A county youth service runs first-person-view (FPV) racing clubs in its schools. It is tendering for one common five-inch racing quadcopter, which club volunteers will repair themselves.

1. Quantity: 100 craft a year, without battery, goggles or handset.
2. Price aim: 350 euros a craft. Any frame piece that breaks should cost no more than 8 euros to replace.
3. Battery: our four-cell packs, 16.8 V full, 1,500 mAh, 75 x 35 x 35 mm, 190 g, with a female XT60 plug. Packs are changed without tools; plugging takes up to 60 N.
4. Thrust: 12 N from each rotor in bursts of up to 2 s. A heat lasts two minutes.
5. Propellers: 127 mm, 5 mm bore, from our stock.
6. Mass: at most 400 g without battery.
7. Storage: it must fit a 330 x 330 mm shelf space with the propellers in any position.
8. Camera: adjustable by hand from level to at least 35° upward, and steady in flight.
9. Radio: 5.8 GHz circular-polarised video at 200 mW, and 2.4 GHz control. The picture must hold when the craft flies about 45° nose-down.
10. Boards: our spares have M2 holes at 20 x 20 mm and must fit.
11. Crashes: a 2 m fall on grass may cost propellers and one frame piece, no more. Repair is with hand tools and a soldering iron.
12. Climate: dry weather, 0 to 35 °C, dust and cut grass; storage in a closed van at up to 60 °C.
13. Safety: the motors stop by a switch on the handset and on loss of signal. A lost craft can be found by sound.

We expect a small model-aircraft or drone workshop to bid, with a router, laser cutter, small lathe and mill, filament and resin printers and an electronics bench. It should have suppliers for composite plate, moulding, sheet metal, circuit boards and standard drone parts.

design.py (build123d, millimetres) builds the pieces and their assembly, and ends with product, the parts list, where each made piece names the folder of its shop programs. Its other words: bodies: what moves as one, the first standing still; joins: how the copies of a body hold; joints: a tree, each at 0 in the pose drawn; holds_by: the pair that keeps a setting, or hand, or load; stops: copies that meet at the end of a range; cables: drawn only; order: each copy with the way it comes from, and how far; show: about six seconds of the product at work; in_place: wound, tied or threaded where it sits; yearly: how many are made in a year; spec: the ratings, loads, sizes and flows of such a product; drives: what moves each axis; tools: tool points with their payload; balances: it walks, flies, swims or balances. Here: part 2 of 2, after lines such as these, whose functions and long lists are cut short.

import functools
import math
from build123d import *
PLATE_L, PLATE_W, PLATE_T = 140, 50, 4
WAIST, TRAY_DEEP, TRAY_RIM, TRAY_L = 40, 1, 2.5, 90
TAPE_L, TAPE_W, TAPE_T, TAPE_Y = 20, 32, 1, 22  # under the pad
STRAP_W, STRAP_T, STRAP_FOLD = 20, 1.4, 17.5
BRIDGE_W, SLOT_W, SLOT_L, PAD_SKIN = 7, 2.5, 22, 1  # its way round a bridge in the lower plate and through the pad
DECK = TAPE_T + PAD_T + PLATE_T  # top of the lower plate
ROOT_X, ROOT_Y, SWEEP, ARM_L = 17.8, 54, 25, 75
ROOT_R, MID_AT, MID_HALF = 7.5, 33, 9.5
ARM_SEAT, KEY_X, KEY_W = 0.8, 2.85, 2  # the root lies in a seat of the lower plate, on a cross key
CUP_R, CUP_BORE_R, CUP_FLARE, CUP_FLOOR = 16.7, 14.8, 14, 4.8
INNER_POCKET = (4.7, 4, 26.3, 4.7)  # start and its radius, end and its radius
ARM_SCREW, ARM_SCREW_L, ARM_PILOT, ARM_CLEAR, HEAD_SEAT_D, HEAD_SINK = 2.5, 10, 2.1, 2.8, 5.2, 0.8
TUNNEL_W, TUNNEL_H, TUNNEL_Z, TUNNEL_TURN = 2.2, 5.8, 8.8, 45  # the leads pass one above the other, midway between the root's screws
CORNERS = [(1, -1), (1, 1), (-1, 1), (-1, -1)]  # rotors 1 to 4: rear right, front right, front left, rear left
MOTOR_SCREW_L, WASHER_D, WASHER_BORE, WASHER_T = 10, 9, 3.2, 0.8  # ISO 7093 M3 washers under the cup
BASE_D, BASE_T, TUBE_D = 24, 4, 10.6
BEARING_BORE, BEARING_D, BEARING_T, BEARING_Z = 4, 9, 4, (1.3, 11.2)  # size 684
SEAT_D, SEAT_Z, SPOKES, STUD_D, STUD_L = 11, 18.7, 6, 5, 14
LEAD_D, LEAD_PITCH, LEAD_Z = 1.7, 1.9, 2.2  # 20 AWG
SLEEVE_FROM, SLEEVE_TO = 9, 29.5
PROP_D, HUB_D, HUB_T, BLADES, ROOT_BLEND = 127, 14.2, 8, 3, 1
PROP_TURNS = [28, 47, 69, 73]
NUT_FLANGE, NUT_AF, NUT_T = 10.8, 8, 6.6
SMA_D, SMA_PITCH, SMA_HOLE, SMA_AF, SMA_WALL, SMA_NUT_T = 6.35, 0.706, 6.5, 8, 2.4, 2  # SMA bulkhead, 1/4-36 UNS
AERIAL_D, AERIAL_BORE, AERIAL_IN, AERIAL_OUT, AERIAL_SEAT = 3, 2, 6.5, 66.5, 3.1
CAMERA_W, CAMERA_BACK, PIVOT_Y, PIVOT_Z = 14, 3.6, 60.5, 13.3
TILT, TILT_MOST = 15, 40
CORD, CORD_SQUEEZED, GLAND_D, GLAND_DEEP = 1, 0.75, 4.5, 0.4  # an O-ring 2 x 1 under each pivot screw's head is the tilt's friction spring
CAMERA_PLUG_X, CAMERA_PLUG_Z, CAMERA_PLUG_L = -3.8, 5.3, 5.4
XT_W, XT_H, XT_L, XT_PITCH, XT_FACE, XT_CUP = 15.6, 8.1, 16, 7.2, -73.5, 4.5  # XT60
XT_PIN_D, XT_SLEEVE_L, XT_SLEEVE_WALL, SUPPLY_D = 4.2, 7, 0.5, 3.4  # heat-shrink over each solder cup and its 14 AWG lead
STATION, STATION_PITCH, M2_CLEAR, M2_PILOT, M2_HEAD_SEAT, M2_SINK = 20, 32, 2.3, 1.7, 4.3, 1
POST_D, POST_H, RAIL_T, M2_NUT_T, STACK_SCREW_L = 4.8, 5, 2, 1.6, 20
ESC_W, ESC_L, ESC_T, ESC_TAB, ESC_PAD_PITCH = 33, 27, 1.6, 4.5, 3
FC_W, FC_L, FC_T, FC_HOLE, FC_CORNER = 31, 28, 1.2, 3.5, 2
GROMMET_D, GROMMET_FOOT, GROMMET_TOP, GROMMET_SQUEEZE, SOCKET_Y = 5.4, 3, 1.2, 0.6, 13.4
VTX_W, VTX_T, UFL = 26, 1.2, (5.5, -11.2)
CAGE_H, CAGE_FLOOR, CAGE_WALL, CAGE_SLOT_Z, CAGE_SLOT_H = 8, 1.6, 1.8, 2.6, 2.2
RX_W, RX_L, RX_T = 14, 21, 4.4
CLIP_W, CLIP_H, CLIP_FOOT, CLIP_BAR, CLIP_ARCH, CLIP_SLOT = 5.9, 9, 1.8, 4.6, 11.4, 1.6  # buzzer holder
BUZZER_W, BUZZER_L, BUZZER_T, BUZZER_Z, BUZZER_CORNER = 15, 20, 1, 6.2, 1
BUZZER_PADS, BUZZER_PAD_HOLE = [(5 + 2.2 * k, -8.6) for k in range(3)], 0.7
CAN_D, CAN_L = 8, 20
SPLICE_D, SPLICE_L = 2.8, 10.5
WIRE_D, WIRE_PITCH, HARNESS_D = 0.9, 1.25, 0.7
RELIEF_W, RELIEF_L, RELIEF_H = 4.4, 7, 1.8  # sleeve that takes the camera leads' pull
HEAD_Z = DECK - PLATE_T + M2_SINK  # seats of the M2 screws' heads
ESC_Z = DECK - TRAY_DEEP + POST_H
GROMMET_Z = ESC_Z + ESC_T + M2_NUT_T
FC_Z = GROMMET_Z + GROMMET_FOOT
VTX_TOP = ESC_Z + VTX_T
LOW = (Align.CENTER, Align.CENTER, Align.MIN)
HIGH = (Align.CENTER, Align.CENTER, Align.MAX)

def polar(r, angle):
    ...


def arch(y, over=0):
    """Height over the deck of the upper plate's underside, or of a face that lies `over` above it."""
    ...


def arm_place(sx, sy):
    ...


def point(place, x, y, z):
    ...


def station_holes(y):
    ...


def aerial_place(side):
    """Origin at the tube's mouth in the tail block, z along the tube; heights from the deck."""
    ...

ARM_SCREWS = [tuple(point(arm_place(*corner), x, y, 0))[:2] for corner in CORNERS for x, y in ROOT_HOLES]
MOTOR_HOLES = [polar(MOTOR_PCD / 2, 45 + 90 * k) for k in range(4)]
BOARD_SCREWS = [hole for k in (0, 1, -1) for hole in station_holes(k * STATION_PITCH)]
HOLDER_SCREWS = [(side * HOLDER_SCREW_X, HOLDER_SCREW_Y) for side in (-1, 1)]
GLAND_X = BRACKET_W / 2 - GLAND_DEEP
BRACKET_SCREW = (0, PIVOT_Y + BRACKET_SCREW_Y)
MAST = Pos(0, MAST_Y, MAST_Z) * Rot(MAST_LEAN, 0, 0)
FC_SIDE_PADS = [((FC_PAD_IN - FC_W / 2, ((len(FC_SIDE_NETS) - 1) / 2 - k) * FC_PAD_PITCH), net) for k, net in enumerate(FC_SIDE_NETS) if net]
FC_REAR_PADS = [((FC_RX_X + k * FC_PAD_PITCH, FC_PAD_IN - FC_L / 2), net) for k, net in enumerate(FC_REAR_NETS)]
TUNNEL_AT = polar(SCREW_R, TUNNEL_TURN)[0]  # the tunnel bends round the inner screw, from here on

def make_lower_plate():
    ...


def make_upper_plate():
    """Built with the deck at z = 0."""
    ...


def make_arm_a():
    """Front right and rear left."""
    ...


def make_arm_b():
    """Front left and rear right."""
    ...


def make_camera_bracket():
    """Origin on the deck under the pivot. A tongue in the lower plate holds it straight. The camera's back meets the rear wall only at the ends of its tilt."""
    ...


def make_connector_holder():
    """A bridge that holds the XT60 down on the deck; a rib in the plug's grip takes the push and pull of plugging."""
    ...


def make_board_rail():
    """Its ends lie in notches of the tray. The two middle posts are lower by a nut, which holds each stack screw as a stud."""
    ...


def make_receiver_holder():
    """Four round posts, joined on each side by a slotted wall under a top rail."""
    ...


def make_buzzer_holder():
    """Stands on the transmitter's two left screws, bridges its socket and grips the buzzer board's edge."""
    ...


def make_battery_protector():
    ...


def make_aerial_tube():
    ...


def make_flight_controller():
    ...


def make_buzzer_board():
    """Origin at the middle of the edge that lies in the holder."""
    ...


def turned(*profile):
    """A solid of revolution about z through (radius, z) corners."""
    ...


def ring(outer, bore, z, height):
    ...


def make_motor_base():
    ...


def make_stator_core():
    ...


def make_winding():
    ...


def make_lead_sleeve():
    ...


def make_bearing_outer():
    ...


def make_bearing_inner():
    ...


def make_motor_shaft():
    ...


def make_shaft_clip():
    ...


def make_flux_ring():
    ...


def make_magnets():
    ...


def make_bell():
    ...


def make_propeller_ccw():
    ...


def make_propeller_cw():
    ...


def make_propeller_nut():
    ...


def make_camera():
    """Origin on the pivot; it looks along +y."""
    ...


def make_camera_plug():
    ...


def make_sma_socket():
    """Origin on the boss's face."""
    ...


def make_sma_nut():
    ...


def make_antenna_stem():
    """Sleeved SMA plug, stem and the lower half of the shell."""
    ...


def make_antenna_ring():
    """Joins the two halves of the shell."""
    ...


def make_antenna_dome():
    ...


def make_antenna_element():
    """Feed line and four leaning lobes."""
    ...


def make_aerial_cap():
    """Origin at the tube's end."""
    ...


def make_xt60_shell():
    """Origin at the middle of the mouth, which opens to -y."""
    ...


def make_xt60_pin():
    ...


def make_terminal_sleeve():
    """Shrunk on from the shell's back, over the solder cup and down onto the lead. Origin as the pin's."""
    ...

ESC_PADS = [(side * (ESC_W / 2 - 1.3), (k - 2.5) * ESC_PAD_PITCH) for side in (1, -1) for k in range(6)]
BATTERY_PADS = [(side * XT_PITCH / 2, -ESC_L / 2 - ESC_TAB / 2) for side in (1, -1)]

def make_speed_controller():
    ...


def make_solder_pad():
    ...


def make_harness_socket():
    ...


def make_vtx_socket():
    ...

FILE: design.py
def make_video_transmitter():
    with BuildPart() as vtx:
        with BuildSketch():
            RectangleRounded(VTX_W, VTX_W, 2.5)
            with Locations(*station_holes(0)):
                Circle(M2_CLEAR / 2, mode=Mode.SUBTRACT)
        extrude(amount=VTX_T)
        with Locations((2, 0, VTX_T)):  # screening can and U.FL socket
            Box(15, 13, 2, align=LOW)
        with Locations((*UFL, VTX_T)):
            Cylinder(1.3, 2.5, align=LOW)
        Box(13, 18, 1.5, align=HIGH)
    return vtx.part


def make_receiver():
    with BuildPart() as receiver:
        Box(RX_W, RX_L, RX_T, align=LOW)
        fillet(receiver.edges().filter_by(Axis.Y), 1.2)
    return receiver.part


def make_capacitor():
    """Origin at the middle of the face with the legs; the can lies along -y."""
    with BuildPart() as can:
        with Locations(Rot(90, 0, 0)):
            add(turned((0, 0), (CAN_D / 2 - 0.4, 0), (CAN_D / 2, 0.4), (CAN_D / 2, 1.6), (CAN_D / 2 - 0.4, 2.2), (CAN_D / 2, 2.8), (CAN_D / 2, CAN_L - 0.4), (CAN_D / 2 - 0.4, CAN_L), (0, CAN_L)))
    return can.part


def make_grommet():
    """At its free height, which the nuts at both ends squeeze by a tenth."""
    with BuildPart() as grommet:
        add(ring(GROMMET_D, 2, -GROMMET_SQUEEZE / 2, GROMMET_FOOT + FC_T + GROMMET_TOP + GROMMET_SQUEEZE))
        add(ring(GROMMET_D + 1, FC_HOLE, GROMMET_FOOT, FC_T), mode=Mode.SUBTRACT)
    return grommet.part


def make_splice():
    with BuildPart() as splice:
        add(ring(SPLICE_D, LEAD_D + 0.1, -SPLICE_L / 2, SPLICE_L))
        add(ring(LEAD_D + 0.2, 0, -0.5, 1))  # the solder
    return splice.part


def make_camera_lead_sleeve():
    with BuildPart() as sleeve:
        with BuildSketch(Plane.XZ):
            RectangleRounded(RELIEF_W, RELIEF_H, 0.6)
            with GridLocations(WIRE_PITCH, 0, 3, 1):
                Circle(WIRE_D / 2 + 0.02, mode=Mode.SUBTRACT)
        extrude(amount=RELIEF_L / 2, both=True)
    return sleeve.part


def make_tape():
    with BuildPart() as tape:
        with BuildSketch():
            RectangleRounded(TAPE_W, TAPE_L, 3)
            with Locations(*[(x, y - TAPE_Y) for x, y in BOARD_SCREWS]):  # punched, so that a key reaches the board screws
                Circle(M2_HEAD_SEAT / 2, mode=Mode.SUBTRACT)
        extrude(amount=TAPE_T)
    return tape.part


def make_battery_strap():
    """Over the lower plate's bridge and down through plate and pad."""
    leg, fold, bridge = BRIDGE_W / 2 + STRAP_T, 2 * STRAP_T + 0.1, DECK - TRAY_DEEP
    outer = [(leg, bridge + STRAP_T), (leg, fold), (STRAP_FOLD, fold), (STRAP_FOLD, 0)]
    inner = [(leg - STRAP_T, bridge), (leg - STRAP_T, fold - STRAP_T), (STRAP_FOLD - STRAP_T, fold - STRAP_T), (STRAP_FOLD - STRAP_T, STRAP_T)]
    with BuildPart() as strap:
        for corners, radii, mode in ((outer, (1 + STRAP_T, 0.6, STRAP_T, STRAP_T), Mode.ADD), (inner, (1, 0.6 + STRAP_T), Mode.SUBTRACT)):
            with BuildSketch(Plane.XZ) as section:
                Polygon(*[(-x, z) for x, z in corners], *reversed(corners), align=None)
                for (x, z), r in zip(corners, radii):
                    fillet(section.vertices().filter_by(lambda corner: math.dist((abs(corner.X), corner.Y), (x, z)) < 0.01), r)
            extrude(amount=STRAP_W / 2, both=True, mode=mode)
    return strap.part


def make_motor_washer():
    with BuildPart() as washer:
        add(ring(WASHER_D, WASHER_BORE, 0, WASHER_T))
    return washer.part


def make_pivot_ring():
    """At its free size."""
    with BuildPart() as oring:
        Torus(1 + CORD / 2, CORD / 2)
    return oring.part


def screw(d, length, head_d, head_t, socket, button=True):
    with BuildPart() as piece:
        with BuildSketch(Plane.XZ):
            with BuildLine():
                Polyline((0, head_t), (0, -length), (d / 2 - 0.25, -length), (d / 2, 0.25 - length), (d / 2, 0), (head_d / 2, 0), (head_d / 2, head_t * (0.2 if button else 0.9)))
                if button:
                    ThreePointArc((head_d / 2, 0.2 * head_t), (0.38 * head_d, 0.7 * head_t), (0.22 * head_d, head_t))
                    Line((0.22 * head_d, head_t), (0, head_t))
                else:
                    Polyline((head_d / 2, 0.9 * head_t), (head_d / 2 - 0.1 * head_t, head_t), (0, head_t))
            make_face()
        revolve(axis=Axis.Z)
        with BuildSketch(Plane.XY.offset(head_t)):
            RegularPolygon(socket / 2, 6, major_radius=False)
        extrude(amount=-0.65 * head_t, mode=Mode.SUBTRACT)
    return piece.part


def make_nut_m2():
    with BuildPart() as nut:
        with BuildSketch():
            RegularPolygon(2, 6, major_radius=False)
        extrude(amount=M2_NUT_T)
        add(turned((1, 0), (2, 0), (2.4, 0.3), (2.4, M2_NUT_T - 0.3), (2, M2_NUT_T), (1, M2_NUT_T)), mode=Mode.INTERSECT)
    return nut.part


# ---------------------------------------------------------------- where things stand

ARMS = [arm_place(*corner) for corner in CORNERS]
MOTORS = [arm * Pos(ARM_L, 0, CUP_FLOOR) for arm in ARMS]
ROTORS = [Pos(motor.position) * Rot(0, 0, turn) for motor, turn in zip(MOTORS, PROP_TURNS)]
UNDER = Rot(180, 0, 0)
ON_DECK = Pos(0, 0, DECK)
ANTENNA = ON_DECK * MAST
AERIALS = [ON_DECK * aerial_place(side) for side in (1, -1)]
CAMERA = Pos(0, PIVOT_Y, DECK + PIVOT_Z) * Rot(TILT, 0, 0)
XT60 = Pos(0, XT_FACE, DECK + XT_H / 2)
BUZZER_HOLDER = Pos(-STATION / 2, STATION_PITCH, VTX_TOP)
BUZZER = BUZZER_HOLDER * Pos(CLIP_W - POST_D / 2 - CLIP_SLOT, 0, BUZZER_Z)
RELIEF = BUZZER_HOLDER * Pos(0.5, -2.5, CLIP_H + RELIEF_H / 2)
RECEIVER = Pos(0, -STATION_PITCH, ESC_Z + CAGE_FLOOR)
CAPACITOR = RECEIVER * Pos(0, RX_L / 2 + 1, RX_T + CAN_D / 2)
SOCKETS = [Pos(0, SOCKET_Y, ESC_Z + ESC_T), Pos(0, SOCKET_Y, FC_Z + FC_T)]
VTX_SOCKET = Pos(-VTX_W / 2, STATION_PITCH, VTX_TOP) * Rot(0, 0, 90)
SPLICES = [(20.3, 26.5, 9.6), (22, 28.5, 6.4), (21, 28.5, 2.6)]  # x, y and height over the deck, for each lead of a motor
PAD_TOP = 0.5
UP, DOWN, FORE, AFT = (0, 0, 1), (0, 0, -1), (0, 1, 0), (0, -1, 0)
COAX_LOOP = [(3, 12, 17, (-0.3, -1, 0.2)), (-1, -1, 18, AFT), (6, -8, 20, (1, 0, 0.2)), (13, 0, 21, FORE), (12, 16, 20, (-0.2, 1, -0.1)), (5.5, 22, 18, (-1, 0, -0.1))]  # x, y, height over the deck, heading


def cable(d, colour, *through):
    """Each stop is (point, direction), or (point, direction, body) where it is not on the frame."""
    return {"d": d, "finish": colour, "through": [[(*stop, "frame")[2], [round(v, 2) for v in stop[0]], [round(v, 3) for v in Vector(stop[1]).normalized()]] for stop in through]}


def stop(place, at, way):
    return point(place, *at), point(place, *way) - place.position


def motor_cables(sx, sy):
    """Three phases: side by side through sleeve and web, one above the other through the root, to a splice in the bay and on to the speed controller."""
    arm, hand, low, out = arm_place(sx, sy), sx * sy, CUP_FLOOR + LEAD_Z, []
    c, s = polar(1, TUNNEL_TURN)
    for n, (colour, (x, y, z)) in enumerate(zip(("black rubber", "#e0452c rubber", "#e0452c rubber"), SPLICES)):
        high = TUNNEL_Z + (1 - n) * (LEAD_D + 0.05)
        stops = [stop(arm, (at, hand * (n - 1) * LEAD_PITCH, low), (-1, 0, 0)) for at in (ARM_L - SLEEVE_FROM, ARM_L - SLEEVE_TO, INNER_POCKET[2] - 1)]
        stops += [stop(arm, (at, 0, high), (-1, 0, 0)) for at in (INNER_POCKET[0] + 1, TUNNEL_AT)]
        stops += [stop(arm, (-at * c, -hand * at * s, high), (-c, -hand * s, 0)) for at in (TUNNEL_AT, ROOT_R)]
        stops.append(((sx * (x + 12) / 2, sy * (y + 53) / 2, DECK + (high + z) / 2), (sx * (x - 15), -sy * 9, z - high)))
        along = [((sx * x, sy * (y + d), DECK + z), (0, -sy, 0)) for d in (SPLICE_L / 2, 0.5, -0.5, -SPLICE_L / 2)]
        pad = ((sx * ESC_PADS[0][0], sy * (2.5 - n) * ESC_PAD_PITCH, ESC_Z + ESC_T + PAD_TOP + LEAD_D / 2), (-sx, -sy * 0.7, 0))
        out += [cable(LEAD_D, "black rubber", *stops, *along[:2]), cable(LEAD_D, colour, *along[2:], pad)]
    return out


def signal_cables():
    """The leads lie flat on the flight controller's pads, and leave over its edge."""
    pads, out = [(x, y, FC_Z + FC_T + WIRE_D / 2) for (x, y), net in FC_SIDE_PADS + FC_REAR_PADS], []
    for k, colour in enumerate(("yellow rubber", "black rubber", "red rubber")):
        x = WIRE_PITCH * (k - 1)
        out.append(cable(WIRE_D, colour, (pads[k], (-1, 0.6, 0.3)), ((-16.6 - k, 14, DECK + 14.5), (0.1, 1, 0.2)), *[stop(RELIEF, (-x, s * RELIEF_L / 2, 0), FORE) for s in (-1, 1)],
                         ((-x - 10.5, 41, DECK + 18.6), (0.3, 1, 0.05)),  # a bow that gives the tilt its slack
                         (*stop(CAMERA, (CAMERA_PLUG_X - x, -CAMERA_BACK - CAMERA_PLUG_L, CAMERA_PLUG_Z), FORE), "camera")))
        x, y, z = point(BUZZER, *BUZZER_PADS[k], BUZZER_T)
        out.append(cable(WIRE_D, ("white rubber", "black rubber", "red rubber")[k], (pads[3 + k], (-1, 0.3, 0.6)), ((-16.2, 7 - 1.5 * k, DECK + 17), (0.3, 0.6, 1)),
                         ((-8.5 + 1.2 * k, 14 - 1.2 * k, DECK + 21.5), (0.8, 1, 0)), ((x, y, z), DOWN)))
        x, y, z = point(RECEIVER, -5.5, 1 + 2 * k, RX_T)
        out.append(cable(WIRE_D, ("green rubber", "black rubber", "red rubber")[k], (pads[10 + k], (0, -1, 0.2)), ((x - 0.7, -23, DECK + 16.5 - 1.2 * k), AFT), ((x, y, z), DOWN)))
    for k, colour in enumerate(("red rubber", "black rubber", "yellow rubber", "green rubber")):  # twisted, to the transmitter
        twist = [((-19.6 + polar(0.7, 225 - 90 * k + 90 * n)[0], 7 + 4 * n, DECK + 12.2 + polar(0.7, 225 - 90 * k + 90 * n)[1]),
                  (polar(0.27, 315 - 90 * k + 90 * n)[0], 1, polar(0.27, 315 - 90 * k + 90 * n)[1])) for n in range(4)]
        out.append(cable(WIRE_D, colour, (pads[6 + k], (-1, 0.3, 0)), *twist, ((-17.2 + 0.5 * (k % 2), 25 + k, DECK + 10.2 + 0.7 * k), (0.2, 1, -0.5)), stop(VTX_SOCKET, (k - 1.5, 1.2, 1.45), AFT)))
    for k in range(8):  # battery, ground, current and the four motor signals
        ends = [point(socket, k - 3.5, 1.2, 1.45) for socket in SOCKETS]
        bow = (ends[0] + ends[1]) / 2 + Vector(0, (ends[1] - ends[0]).Z / 2, 0)
        out.append(cable(HARNESS_D, ("red rubber", "black rubber", "white rubber")[min(k, 2)], (ends[0], FORE), (bow, UP), (ends[1], AFT)))
    return out


def supply_and_radio_cables():
    out = []
    for side, (x, y), colour, aerial in zip((1, -1), BATTERY_PADS, ("black rubber", "red rubber"), AERIALS):
        out.append(cable(SUPPLY_D, colour, stop(XT60, (x, XT_L + 1, 0), FORE), stop(XT60, (x, XT_L + XT_SLEEVE_L, 0), FORE), ((x, -45, ESC_Z - 1.4), (0, 1, -0.55)), ((x, -39.5, ESC_Z - 2.9), FORE), ((x, y, ESC_Z - 2.2), FORE)))
        out.append(cable(1, colour, stop(CAPACITOR, (side * 1.75, 0, 0), FORE), ((x, y, ESC_Z + ESC_T + PAD_TOP), DOWN)))  # the capacitor's legs, sleeved
        # The aerial slides freely in its tube: it is started with the canopy held 40 above its seat, and draws out as far when the bay is opened
        out.append(cable(1.1, "grey plastic", stop(RECEIVER, (side * 2, -RX_L / 2, RX_T - 1), (0, -1, 0.5)), *[stop(aerial, (0, 0, z), UP) for z in (-13, -AERIAL_IN, AERIAL_OUT - 2)]))
    # The SMA socket's 100 mm lead lies in a loop over the flight controller, so that it is plugged in, and stays in, with the canopy set aside
    loop = [((x, y, DECK + z), way) for x, y, z, way in COAX_LOOP]
    out.append(cable(1.1, "grey plastic", ((UFL[0], STATION_PITCH + UFL[1], VTX_TOP + 2.5), (0, -0.3, 1)), *loop, stop(ANTENNA, (0, 0, -24), UP), stop(ANTENNA, (0, 0, -11), UP)))
    return out


if __name__ == "__main__":
    arm_a, arm_b, ccw, cw = make_arm_a(), make_arm_b(), make_propeller_ccw(), make_propeller_cw()
    rail, tube, cap, tape, pin, pad, socket, grommet, splice = make_board_rail(), make_aerial_tube(), make_aerial_cap(), make_tape(), make_xt60_pin(), make_solder_pad(), make_harness_socket(), make_grommet(), make_splice()
    base, core, winding, sleeve, outer, inner = make_motor_base(), make_stator_core(), make_winding(), make_lead_sleeve(), make_bearing_outer(), make_bearing_inner()
    shaft, clip, flux_ring, magnets, bell, prop_nut, nut = make_motor_shaft(), make_shaft_clip(), make_flux_ring(), make_magnets(), make_bell(), make_propeller_nut(), make_nut_m2()
    arm_screw, holder_screw, motor_screw = screw(ARM_SCREW, ARM_SCREW_L, 4.7, 1.4, 1.5), screw(ARM_SCREW, 12, 4.7, 1.4, 1.5), screw(3, MOTOR_SCREW_L, 5.7, 1.65, 2)
    motor_washer, pivot_ring, terminal_sleeve = make_motor_washer(), make_pivot_ring(), make_terminal_sleeve()
    stack_screw, board_screw, short_screw = screw(2, STACK_SCREW_L, 3.8, 2, 1.5, button=False), screw(2, 14, 3.8, 2, 1.5, button=False), screw(2, 6, 3.5, 1.1, 1.3)
    assembly = Compound(children=[
        Pos(0, 0, DECK - PLATE_T) * make_lower_plate(),  # Lower plate-1
        ON_DECK * make_upper_plate(),  # Upper plate-1
        *[ARMS[k] * arm_a for k in (1, 3)],  # Arm A
        *[ARMS[k] * arm_b for k in (0, 2)],  # Arm B
        *[Pos(x, y, DECK + arch(y, PLATE_T) - HEAD_SINK) * arm_screw for x, y in ARM_SCREWS],  # Arm screw
        *[Pos(x, y, DECK - PLATE_T) * UNDER * arm_screw for x, y in ARM_SCREWS],  # Arm screw
        Pos(0, 0, TAPE_T) * make_battery_protector(),  # Battery protector-1
        *[Rot(0, 0, turn) * Pos(0, TAPE_Y) * tape for turn in (0, 180)],  # Battery tape
        make_battery_strap(),  # Battery strap-1
        *[motor * base for motor in MOTORS],  # Motor base
        *[motor * core for motor in MOTORS],  # Stator core
        *[motor * winding for motor in MOTORS],  # Stator winding
        *[motor * sleeve for motor in MOTORS],  # Lead sleeve
        *[motor * Pos(0, 0, z) * outer for motor in MOTORS for z in BEARING_Z],  # Bearing outer ring
        *[rotor * Pos(0, 0, z) * inner for rotor in ROTORS for z in BEARING_Z],  # Bearing inner ring
        *[rotor * shaft for rotor in ROTORS],  # Motor shaft
        *[rotor * clip for rotor in ROTORS],  # Shaft clip
        *[rotor * flux_ring for rotor in ROTORS],  # Flux ring
        *[rotor * magnets for rotor in ROTORS],  # Rotor magnets
        *[rotor * Rot(0, 0, 5) * bell for rotor in ROTORS],  # Motor bell
        *[motor * Pos(x, y, -CUP_FLOOR - ARM_SEAT) * UNDER * motor_washer for motor in MOTORS for x, y in MOTOR_HOLES],  # Motor washer
        *[motor * Pos(x, y, -CUP_FLOOR - ARM_SEAT - WASHER_T) * UNDER * motor_screw for motor in MOTORS for x, y in MOTOR_HOLES],  # Motor screw
        *[ROTORS[k] * Pos(0, 0, SEAT_Z) * ccw for k in (1, 3)],  # Propeller CCW
        *[ROTORS[k] * Pos(0, 0, SEAT_Z) * cw for k in (0, 2)],  # Propeller CW
        *[rotor * Pos(0, 0, SEAT_Z + HUB_T) * Rot(0, 0, 30) * prop_nut for rotor in ROTORS],  # Propeller nut
        Pos(0, PIVOT_Y, DECK) * make_camera_bracket(),  # Camera bracket-1
        Pos(*BRACKET_SCREW, HEAD_Z) * UNDER * short_screw,  # Bracket screw-1
        CAMERA * make_camera(),  # Camera-1
        CAMERA * make_camera_plug(),  # Camera plug-1
        *[CAMERA * Pos(side * (GLAND_X + CORD_SQUEEZED / 2), 0, 0) * Rot(0, side * 90, 0) * pivot_ring for side in (1, -1)],  # Pivot ring
        *[CAMERA * Pos(side * (GLAND_X + CORD_SQUEEZED), 0, 0) * Rot(0, side * 90, 0) * short_screw for side in (1, -1)],  # Pivot screw
        XT60 * make_xt60_shell(),  # XT60 shell-1
        *[XT60 * Pos(side * XT_PITCH / 2, 0, 0) * Rot(-90, 0, 0) * pin for side in (1, -1)],  # XT60 pin
        *[XT60 * Pos(side * XT_PITCH / 2, 0, 0) * Rot(-90, 0, 0) * terminal_sleeve for side in (1, -1)],  # Terminal sleeve
        ON_DECK * make_connector_holder(),  # Connector holder-1
        *[Pos(x, y, DECK - PLATE_T) * UNDER * holder_screw for x, y in HOLDER_SCREWS],  # Holder screw
        *[Pos(side * STATION / 2, 0, DECK - TRAY_DEEP) * rail for side in (1, -1)],  # Board rail
        Pos(0, 0, ESC_Z) * make_speed_controller(),  # Speed controller-1
        *[Pos(x, y, ESC_Z + ESC_T) * pad for x, y in ESC_PADS + BATTERY_PADS],  # Solder pad
        *[Pos(x, y, ESC_Z) * UNDER * pad for x, y in BATTERY_PADS],  # Solder pad
        SOCKETS[0] * socket,  # Speed controller socket-1
        Pos(0, 0, FC_Z) * make_flight_controller(),  # Flight controller-1
        SOCKETS[1] * socket,  # Harness socket-1
        *[Pos(x, y, z) * nut for z in (ESC_Z - M2_NUT_T, ESC_Z + ESC_T) for x, y in station_holes(0)],  # Speed controller nut
        *[Pos(x, y, GROMMET_Z) * grommet for x, y in station_holes(0)],  # Grommet
        *[Pos(x, y, HEAD_Z) * UNDER * stack_screw for x, y in station_holes(0)],  # Stack screw
        *[Pos(x, y, FC_Z + FC_T + GROMMET_TOP) * nut for x, y in station_holes(0)],  # Stack nut
        Pos(0, STATION_PITCH, ESC_Z) * make_video_transmitter(),  # Video transmitter-1
        VTX_SOCKET * make_vtx_socket(),  # Transmitter socket-1
        *[Pos(x, y, HEAD_Z) * UNDER * board_screw for x, y in station_holes(STATION_PITCH)],  # Transmitter screw
        *[Pos(x, y, VTX_TOP + CLIP_FOOT * (x < 0)) * Rot(0, 0, 30) * nut for x, y in station_holes(STATION_PITCH)],  # Transmitter nut
        BUZZER_HOLDER * make_buzzer_holder(),  # Buzzer holder-1
        BUZZER * make_buzzer_board(),  # Buzzer board-1
        RELIEF * make_camera_lead_sleeve(),  # Camera lead sleeve-1
        Pos(0, -STATION_PITCH, ESC_Z) * make_receiver_holder(),  # Receiver holder-1
        *[Pos(x, y, HEAD_Z) * UNDER * board_screw for x, y in station_holes(-STATION_PITCH)],  # Receiver screw
        RECEIVER * make_receiver(),  # Receiver-1
        CAPACITOR * make_capacitor(),  # Capacitor-1
        *[Pos(sx * x, sy * y, DECK + z) * Rot(90, 0, 0) * splice for sx, sy in CORNERS for x, y, z in SPLICES],  # Splice
        ANTENNA * make_sma_socket(),  # SMA socket-1
        ANTENNA * make_sma_nut(),  # SMA nut-1
        ANTENNA * make_antenna_stem(),  # Antenna stem-1
        ANTENNA * make_antenna_element(),  # Antenna element-1
        ANTENNA * make_antenna_ring(),  # Antenna ring-1
        ANTENNA * make_antenna_dome(),  # Antenna dome-1
        *[aerial * Pos(0, 0, -AERIAL_IN) * tube for aerial in AERIALS],  # Aerial tube
        *[aerial * Pos(0, 0, AERIAL_OUT) * cap for aerial in AERIALS],  # Aerial cap
    ])


def copies(name, *numbers):
    return [f"{name}-{n}" for n in numbers]


def printed(folder, finish):
    return {"folder": folder, "material": "PETG", "finish": finish}


def bought(name, material, finish, grams, *threads):
    return {"bought": name, "material": material, "finish": finish, "grams": grams, **({"threads": list(threads)} if threads else {})}


def thread(male, d, pitch, start, end):
    return {"male": male, "d": d, "pitch": pitch, "from": list(start), "to": list(end)}


def forming_screw(head, d, pitch, length, grams):
    return bought(f"{head} head socket screw M{d} x {length}, forming its thread in plastic", "steel", "blackened steel", grams, thread(True, d, -pitch, (0, 0, 0), (0, 0, -length)))


def put(names, way=UP, travel=40):
    return {"put": [names] if isinstance(names, str) else names, "from": [round(v, 4) for v in way], "travel": travel}


def stator_parts(n):
    return [f"{name}-{n}" for name in ("Motor base", "Stator core", "Stator winding", "Lead sleeve")] + copies("Bearing outer ring", 2 * n - 1, 2 * n)


def rotor_parts(n):
    return [f"{name}-{n}" for name in ("Motor bell", "Flux ring", "Rotor magnets", "Motor shaft", "Shaft clip")] + copies("Bearing inner ring", 2 * n - 1, 2 * n)

YELLOW, RED, ORANGE = "#eda312 plastic", "#b5202c plastic", "#f04e14 plastic"
MOTOR = "brushless outrunner motor 2207, 2450 KV, 16.8 V 40 A, shaft 5"
ESC = "four-channel brushless speed controller 20 x 20, 16.8 V, 4 x 45 A, with current sensor"
VTX = "video transmitter 5.8 GHz 200 mW, 20 x 20, 7 to 26 V"
DOME = "omnidirectional antenna 5.8 GHz, circular polarised, SMA plug"
FPV_CAMERA = "nano FPV camera 14 x 14, 5 V 0.5 W"
PLUG = "XT60 plug, male, 60 A"
ROTOR_NAMES = ["rear right", "front right", "front left", "rear left"]
ARM_COPIES = ["Arm B-1", "Arm A-1", "Arm B-2", "Arm A-2"]
PROPELLERS = ["Propeller CW-1", "Propeller CCW-1", "Propeller CW-2", "Propeller CCW-2"]
FOUR = (1, 2, 3, 4)
MAST_WAY = stop(ANTENNA, (0, 0, 0), UP)[1]
AERIAL_WAYS = [stop(aerial, (0, 0, 0), UP)[1] for aerial in AERIALS]


def spin(*degrees):
    """Rotors 1 and 3 run clockwise seen from above, 2 and 4 anticlockwise."""
    return {f"{name} rotor": sx * sy * turn for name, (sx, sy), turn in zip(ROTOR_NAMES, CORNERS, degrees)}


product = {
    "name": "Five-inch FPV racing quadcopter with a printed frame",
    "yearly": 100,
    "pieces": {
        "Lower plate": printed("lower_plate", YELLOW),
        "Upper plate": printed("upper_plate", YELLOW),
        "Arm A": printed("arm_a", RED),
        "Arm B": printed("arm_b", RED),
        "Camera bracket": printed("camera_bracket", RED),
        "Connector holder": printed("connector_holder", RED),
        "Board rail": printed("board_rail", RED),
        "Receiver holder": printed("receiver_holder", RED),
        "Buzzer holder": printed("buzzer_holder", RED),
        "Battery protector": printed("battery_protector", "black plastic"),
        "Aerial tube": {"folder": "aerial_tube", "material": "PC", "finish": "clear"},
        "Flight controller": {"folder": "flight_controller", "material": "FR4", "finish": "black plastic"},
        "Buzzer board": {"folder": "buzzer_board", "material": "FR4", "finish": "black plastic"},
        "Motor base": bought(MOTOR, "aluminium 7075", "black anodised", 3.7, *[thread(False, 3, 0.5, (x, y, 0), (x, y, BASE_T)) for x, y in MOTOR_HOLES]),
        "Stator core": bought(MOTOR, "silicon steel", "dark green paint", 7.2),
        "Stator winding": bought(MOTOR, "copper", "copper", 5.3),
        "Lead sleeve": bought(MOTOR, "polyolefin", "black rubber", 0.2),
        "Bearing outer ring": bought(MOTOR, "bearing steel", "steel", 0.6),
        "Bearing inner ring": bought(MOTOR, "bearing steel", "steel", 0.3),
        "Motor shaft": bought(MOTOR, "steel", "steel", 1.6),
        "Shaft clip": bought(MOTOR, "spring steel", "blackened steel", 0.1),
        "Flux ring": bought(MOTOR, "steel", "black paint", 4.6),
        "Rotor magnets": bought(MOTOR, "neodymium", "nickel", 5.4),
        "Motor bell": bought(MOTOR, "aluminium 7075", "#d9661c anodised", 3, thread(True, STUD_D, 0.8, (0, 0, SEAT_Z), (0, 0, SEAT_Z + STUD_L))),
        "Propeller CCW": bought("three-blade propeller 5 x 4.5, anticlockwise, bore 5", "PC", ORANGE, 4.5),
        "Propeller CW": bought("three-blade propeller 5 x 4.5, clockwise, bore 5", "PC", ORANGE, 4.5),
        "Propeller nut": bought("flanged nylon-insert lock nut M5, aluminium", "aluminium", "aluminium", 0.7, thread(False, STUD_D, 0.8, (0, 0, 0), (0, 0, NUT_T - 0.6))),
        "Arm screw": forming_screw("button", ARM_SCREW, 0.45, ARM_SCREW_L, 0.45),
        "Holder screw": forming_screw("button", ARM_SCREW, 0.45, 12, 0.5),
        "Bracket screw": forming_screw("button", 2, 0.4, 6, 0.2),
        "Receiver screw": forming_screw("cap", 2, 0.4, 14, 0.4),
        "Pivot screw": bought("button head socket screw M2 x 6 with nylon-patch thread lock", "steel", "blackened steel", 0.2, thread(True, 2, 0.4, (0, 0, 0), (0, 0, -6))),
        "Pivot ring": {"bought": f"ORING 2x{CORD}", "finish": "black rubber"},  # squeezed a quarter, once, on the bench: about 50 N mm, so that the camera tilts under 5 N on its lens and needs no key
        "Motor screw": {"bought": f"ISO7380 M3x{MOTOR_SCREW_L}", "finish": "blackened steel"},  # 0.3 N m, with medium thread locker: 9 MPa on the PETG under the washer
        "Motor washer": bought("large or penny washer ISO7093 M3, 9 x 0.8, zinc steel", "mild steel", "zinc steel", 0.35),
        "Stack screw": {"bought": f"ISO4762 M2x{STACK_SCREW_L}", "finish": "stainless steel"},
        "Transmitter screw": {"bought": "ISO4762 M2x14"},
        "Speed controller nut": {"bought": "ISO4032 M2"},  # one under the board makes the screw a rigid stud, one over it clamps the board; set with medium thread locker
        "Stack nut": bought("self-locking nylon hexagon nut M2", "PA6", "black plastic", 0.02, thread(False, 2, 0.4, (0, 0, 0), (0, 0, M2_NUT_T))),  # a turn and a half past touching the grommet
        "Transmitter nut": {"bought": "ISO4032 M2"},  # set with medium thread locker
        "Grommet": bought("damping grommet M2 for flight controllers", "silicone", "#6fb1e0 rubber", 0.1),
        "Speed controller": bought(ESC, "FR4", "black plastic", 7),
        "Solder pad": bought(ESC, "tin", "tin", 0.02),
        "Speed controller socket": bought(ESC, "PA6", "white plastic", 0.2),
        "Harness socket": bought("JST SH socket with keyed plug, 8 poles", "PA6", "white plastic", 0.2),
        "Video transmitter": bought(VTX, "FR4", "black plastic", 4.5),
        "Transmitter socket": bought(VTX, "PA6", "white plastic", 0.2),
        "Receiver": bought("radio control receiver 2.4 GHz, two aerials, 5 V 0.3 W", "FR4", "black plastic", 1.8),
        "Capacitor": bought("low-ESR electrolytic capacitor 470 uF 35 V, 8 x 20", "aluminium", "black plastic", 1.7),
        "Splice": bought("solder splice in heat-shrink sleeve, 20 AWG", "polyolefin", "#2456b0 plastic", 0.1),
        "Camera": bought(FPV_CAMERA, "ABS", "black plastic", 4.5, *[thread(False, 2, 0.4, (s * CAMERA_W / 2, 0, 0), (s * (CAMERA_W / 2 - 4.5), 0, 0)) for s in (1, -1)]),
        "Camera plug": bought(FPV_CAMERA, "PA6", "white plastic", 0.1),
        "Camera lead sleeve": bought("heat-shrink sleeve 3.2 x 7, shrunk on three leads", "polyolefin", "black rubber", 0.03),
        "XT60 shell": bought(PLUG, "PA6", "#e8b02a plastic", 1.1),
        "XT60 pin": bought(PLUG, "brass", "gold", 1.2),
        "Terminal sleeve": bought("heat-shrink sleeve 6.4 x 7, shrunk on a solder cup", "polyolefin", "black rubber", 0.06),
        "SMA socket": bought("SMA bulkhead socket with U.FL lead of 100 mm", "brass", "gold", 2.6, thread(True, SMA_D, SMA_PITCH, (0, 0, -SMA_WALL), (0, 0, 8))),
        "SMA nut": bought("SMA nut 1/4-36", "brass", "gold", 0.4, thread(False, SMA_D, SMA_PITCH, (0, 0, 0), (0, 0, SMA_NUT_T))),
        "Antenna stem": bought(DOME, "ABS", "black plastic", 5.5, thread(False, SMA_D, SMA_PITCH, (0, 0, SMA_NUT_T + 0.8), (0, 0, 8))),
        "Antenna element": bought(DOME, "copper", "copper", 1.5),
        "Antenna ring": bought(DOME, "ABS", RED, 0.4),
        "Antenna dome": bought(DOME, "ABS", "black plastic", 1.4),
        "Aerial cap": bought("soft dip-moulded end cap for 3 mm tube, bore 2.7", "rubber", "#d01820 plastic", 0.3),
        "Battery tape": bought("self-adhesive hook-and-loop tape 32 x 20, punched", "fabric", "black fabric", 0.4),
        "Battery strap": bought("back-to-back hook-and-loop battery strap 20 x 250", "fabric", "black fabric", 5),
    },
    "bodies": {
        "frame": ["Lower plate-1"],
        **{f"{name} propeller": [*rotor_parts(n), propeller, f"Propeller nut-{n}"] for n, name, propeller in zip(FOUR, ROTOR_NAMES, PROPELLERS)},
        "camera": ["Camera-1", "Camera plug-1", *copies("Pivot screw", 1, 2), *copies("Pivot ring", 1, 2)],
    },
    "joins": [
        ["Battery protector-1", "Lower plate-1", "glue"],  # double-sided tape
        *[[tape, "Battery protector-1", "glue"] for tape in copies("Battery tape", 1, 2)],
        ["Battery strap-1", "Lower plate-1", "tie"],  # wound round the bridge and shut on itself
        *[[f"Terminal sleeve-{n}", f"XT60 pin-{n}", "press"] for n in (1, 2)],  # shrunk on
        ["Receiver-1", "Receiver holder-1", "glue"],  # double-sided tape
        ["Capacitor-1", "Receiver-1", "glue"],  # double-sided tape
        ["Buzzer board-1", "Buzzer holder-1", "glue"],
        ["Camera lead sleeve-1", "Buzzer holder-1", "glue"],
        ["Harness socket-1", "Flight controller-1", "solder"],
        *[[f"Aerial tube-{n}", "Upper plate-1", "glue"] for n in (1, 2)],  # pushed home on a drop of silicone
        *[[f"Aerial cap-{n}", f"Aerial tube-{n}", "press"] for n in (1, 2)],
    ],
    "joints": [
        *[{"name": f"{name} rotor", "type": "hinge", "on": "frame", "moves": f"{name} propeller", "at": list(motor.position), "axis": UP} for name, motor in zip(ROTOR_NAMES, MOTORS)],
        {"name": "camera tilt", "type": "hinge", "on": "frame", "moves": "camera", "at": list(CAMERA.position), "axis": [1, 0, 0], "range": [-TILT, TILT_MOST - TILT], "holds_by": ["Pivot ring-1", "Camera bracket-1"]},
    ],
    "stops": [{"joint": "camera tilt", "at": at, "between": ["Camera-1", "Camera bracket-1"]} for at in (-TILT, TILT_MOST - TILT)],
    # 2450 rpm/V is 3.9 mN m/A: 0.095 N m at 25 A and 0.15 N m at 40 A; 28,000 rpm under load, direct drive
    "drives": [{"joint": f"{name} rotor", "by": [f"Stator core-{n}", f"Rotor magnets-{n}"], "rated": 0.095, "peak": 0.15, "speed": 168000, "brake": False} for n, name in zip(FOUR, ROTOR_NAMES)],
    # The payload is the pilot's battery, 75 x 35 x 35. The strap hangs it from the lower plate's bridge and overlaps by 90; the tapes keep it from sliding
    "tools": [{"on": "Battery strap-1", "at": [0, 0, 0], "payload_kg": 0.19}],
    "balances": True,  # it flies
    # Battery rail: 4-cell pack at the XT60, 14.8 V (16.8 full), 30 A in flight, up to 160 A for a second or two; two 14 AWG leads to the speed controller, 470 uF across its pads.
    #   As on all racers there is no fuse: the flight controller measures the pack's voltage and current, and warns by buzzer and display.
    #   After a burst of 2 s it throttles back to the plug's 60 A, at which each of the 40 mm leads loses 1.2 W.
    #   Motors 1 to 4: one 45 A channel each, three 20 AWG leads and splices. They brake electrically and are commutated by back-EMF.
    #   Eight-wire harness, 1 A: battery, ground, current signal and four DShot signals between speed controller and flight controller.
    #   Video transmitter, 0.3 A: four twisted leads from the flight controller (battery, ground, video, control); coaxial lead to the SMA socket.
    # 5 V rail: step-down converter on the flight controller, 1 A; three leads each to camera (0.1 A) and buzzer board (0.18 A, 0.35 A peak).
    # 4.5 V rail: from the 5 V rail or from USB, through a diode each, so that USB reaches neither the converter nor the battery rail; three leads to the receiver (0.06 A).
    # 3.3 V rail: regulator on the flight controller, from the 4.5 V rail, 0.6 A: processor, gyroscope and on-screen display.
    # Stop: the radio's arming switch, or loss of its signal, cuts all four drives through the receiver; pulling the XT60 isolates.
    "cables": [*[lead for corner in CORNERS for lead in motor_cables(*corner)], *signal_cables(), *supply_and_radio_cables()],
    "order": [
        put("Lower plate-1"),
        put(copies("Board rail", 1, 2)),
        put(copies("Stack screw", *FOUR), DOWN),
        put(copies("Speed controller nut", *FOUR)),
        put("Battery protector-1", DOWN, 20),
        {"put": ["Battery strap-1"], "in_place": "threaded"},
        put(["Speed controller-1", "Speed controller socket-1", *copies("Solder pad", *range(1, 17))]),
        put(copies("Speed controller nut", 5, 6, 7, 8)),
        {"group": "flight controller", "steps": [put("Flight controller-1"), put("Harness socket-1"), put(copies("Grommet", *FOUR), DOWN, 10)]},
        put("@flight controller"),
        put(copies("Stack nut", *FOUR)),
        put(["Video transmitter-1", "Transmitter socket-1"]),
        {"group": "buzzer", "steps": [put("Buzzer holder-1"), put("Buzzer board-1", (1, 0, 0), 10), put("Transmitter nut-3", FORE, 10), put("Transmitter nut-4", AFT, 10)]},
        put("@buzzer"),
        put(copies("Transmitter screw", *FOUR), DOWN),
        put(copies("Transmitter nut", 1, 2)),
        put("Receiver holder-1"),
        put(copies("Receiver screw", *FOUR), DOWN),
        put("Receiver-1"),
        put("Capacitor-1"),
        {"group": "power plug", "steps": [put(["XT60 shell-1", *copies("XT60 pin", 1, 2)]), put(copies("Terminal sleeve", 1, 2), FORE, 10)]},
        put("@power plug"),
        put("Connector holder-1"),
        put(copies("Holder screw", 1, 2), DOWN),
        {"group": "camera mount", "steps": [put("Camera bracket-1"), put(["Camera-1", "Camera plug-1"]),
                                            *[put(f"{name}-{n}", (side, 0, 0), 10) for n, side in ((1, 1), (2, -1)) for name in ("Pivot ring", "Pivot screw")]]},
        put("@camera mount"),
        put("Bracket screw-1", DOWN),
        put("Camera lead sleeve-1"),
        *[step for n, name, arm in zip(FOUR, ROTOR_NAMES, ARM_COPIES) for step in (
            {"group": f"{name} arm", "steps": [put(arm), put(stator_parts(n) + rotor_parts(n)),
                                               *[put(copies(part, *range(4 * n - 3, 4 * n + 1)), DOWN, 15) for part in ("Motor washer", "Motor screw")]]},
            put(f"@{name} arm"),
            put(copies("Arm screw", *range(3 * n + 10, 3 * n + 13)), DOWN, 20))],
        put(copies("Splice", *range(1, 7)), (1, 0, 0), 20),
        put(copies("Splice", *range(7, 13)), (-1, 0, 0), 20),
        {"group": "canopy", "steps": [put("Upper plate-1"), put("SMA socket-1", -MAST_WAY), put("SMA nut-1", MAST_WAY, 15),
                                      *[put(f"{name}-{n}", way, 25) for name in ("Aerial tube", "Aerial cap") for n, way in zip((1, 2), AERIAL_WAYS)]]},
        put("@canopy"),
        put(copies("Arm screw", *range(1, 13)), UP, 20),
        put(["Antenna stem-1", "Antenna element-1", "Antenna ring-1", "Antenna dome-1"], MAST_WAY, 20),
        put(copies("Battery tape", 1, 2), DOWN, 20),
        put(PROPELLERS, UP, 25),
        put(copies("Propeller nut", *FOUR), UP, 15),
    ],
    "show": [
        {"move": {"camera tilt": -TILT}, "seconds": 0.5},
        {"move": {"camera tilt": TILT_MOST - TILT}, "seconds": 0.8},
        {"light": True, "seconds": 0.3},
        {"move": spin(360, 360, 360, 360), "seconds": 1, "steady": True},  # armed, idling
        {"move": spin(1800, 1800, 1800, 1800), "seconds": 1.4, "steady": True},  # climb
        {"move": spin(3240, 2520, 2520, 3240), "seconds": 1.1, "steady": True},  # pitch forward: the rear pair runs faster
        {"move": spin(3960, 3960, 3240, 4680), "seconds": 1.1, "steady": True},  # yaw: one diagonal runs faster
    ],
    "spec": {"grams": 360, "volts": 16.8,
             "loads": [{"on": f"Motor base-{n}", "newtons": 12, "way": UP, "at": list(motor.position)} for n, motor in zip(FOUR, MOTORS)]  # full thrust
             + [{"on": "Lower plate-1", "newtons": 18, "way": DOWN, "at": [0, 0, DECK - TRAY_DEEP]}]},  # the battery in its strap, on the bridge, at full thrust
}
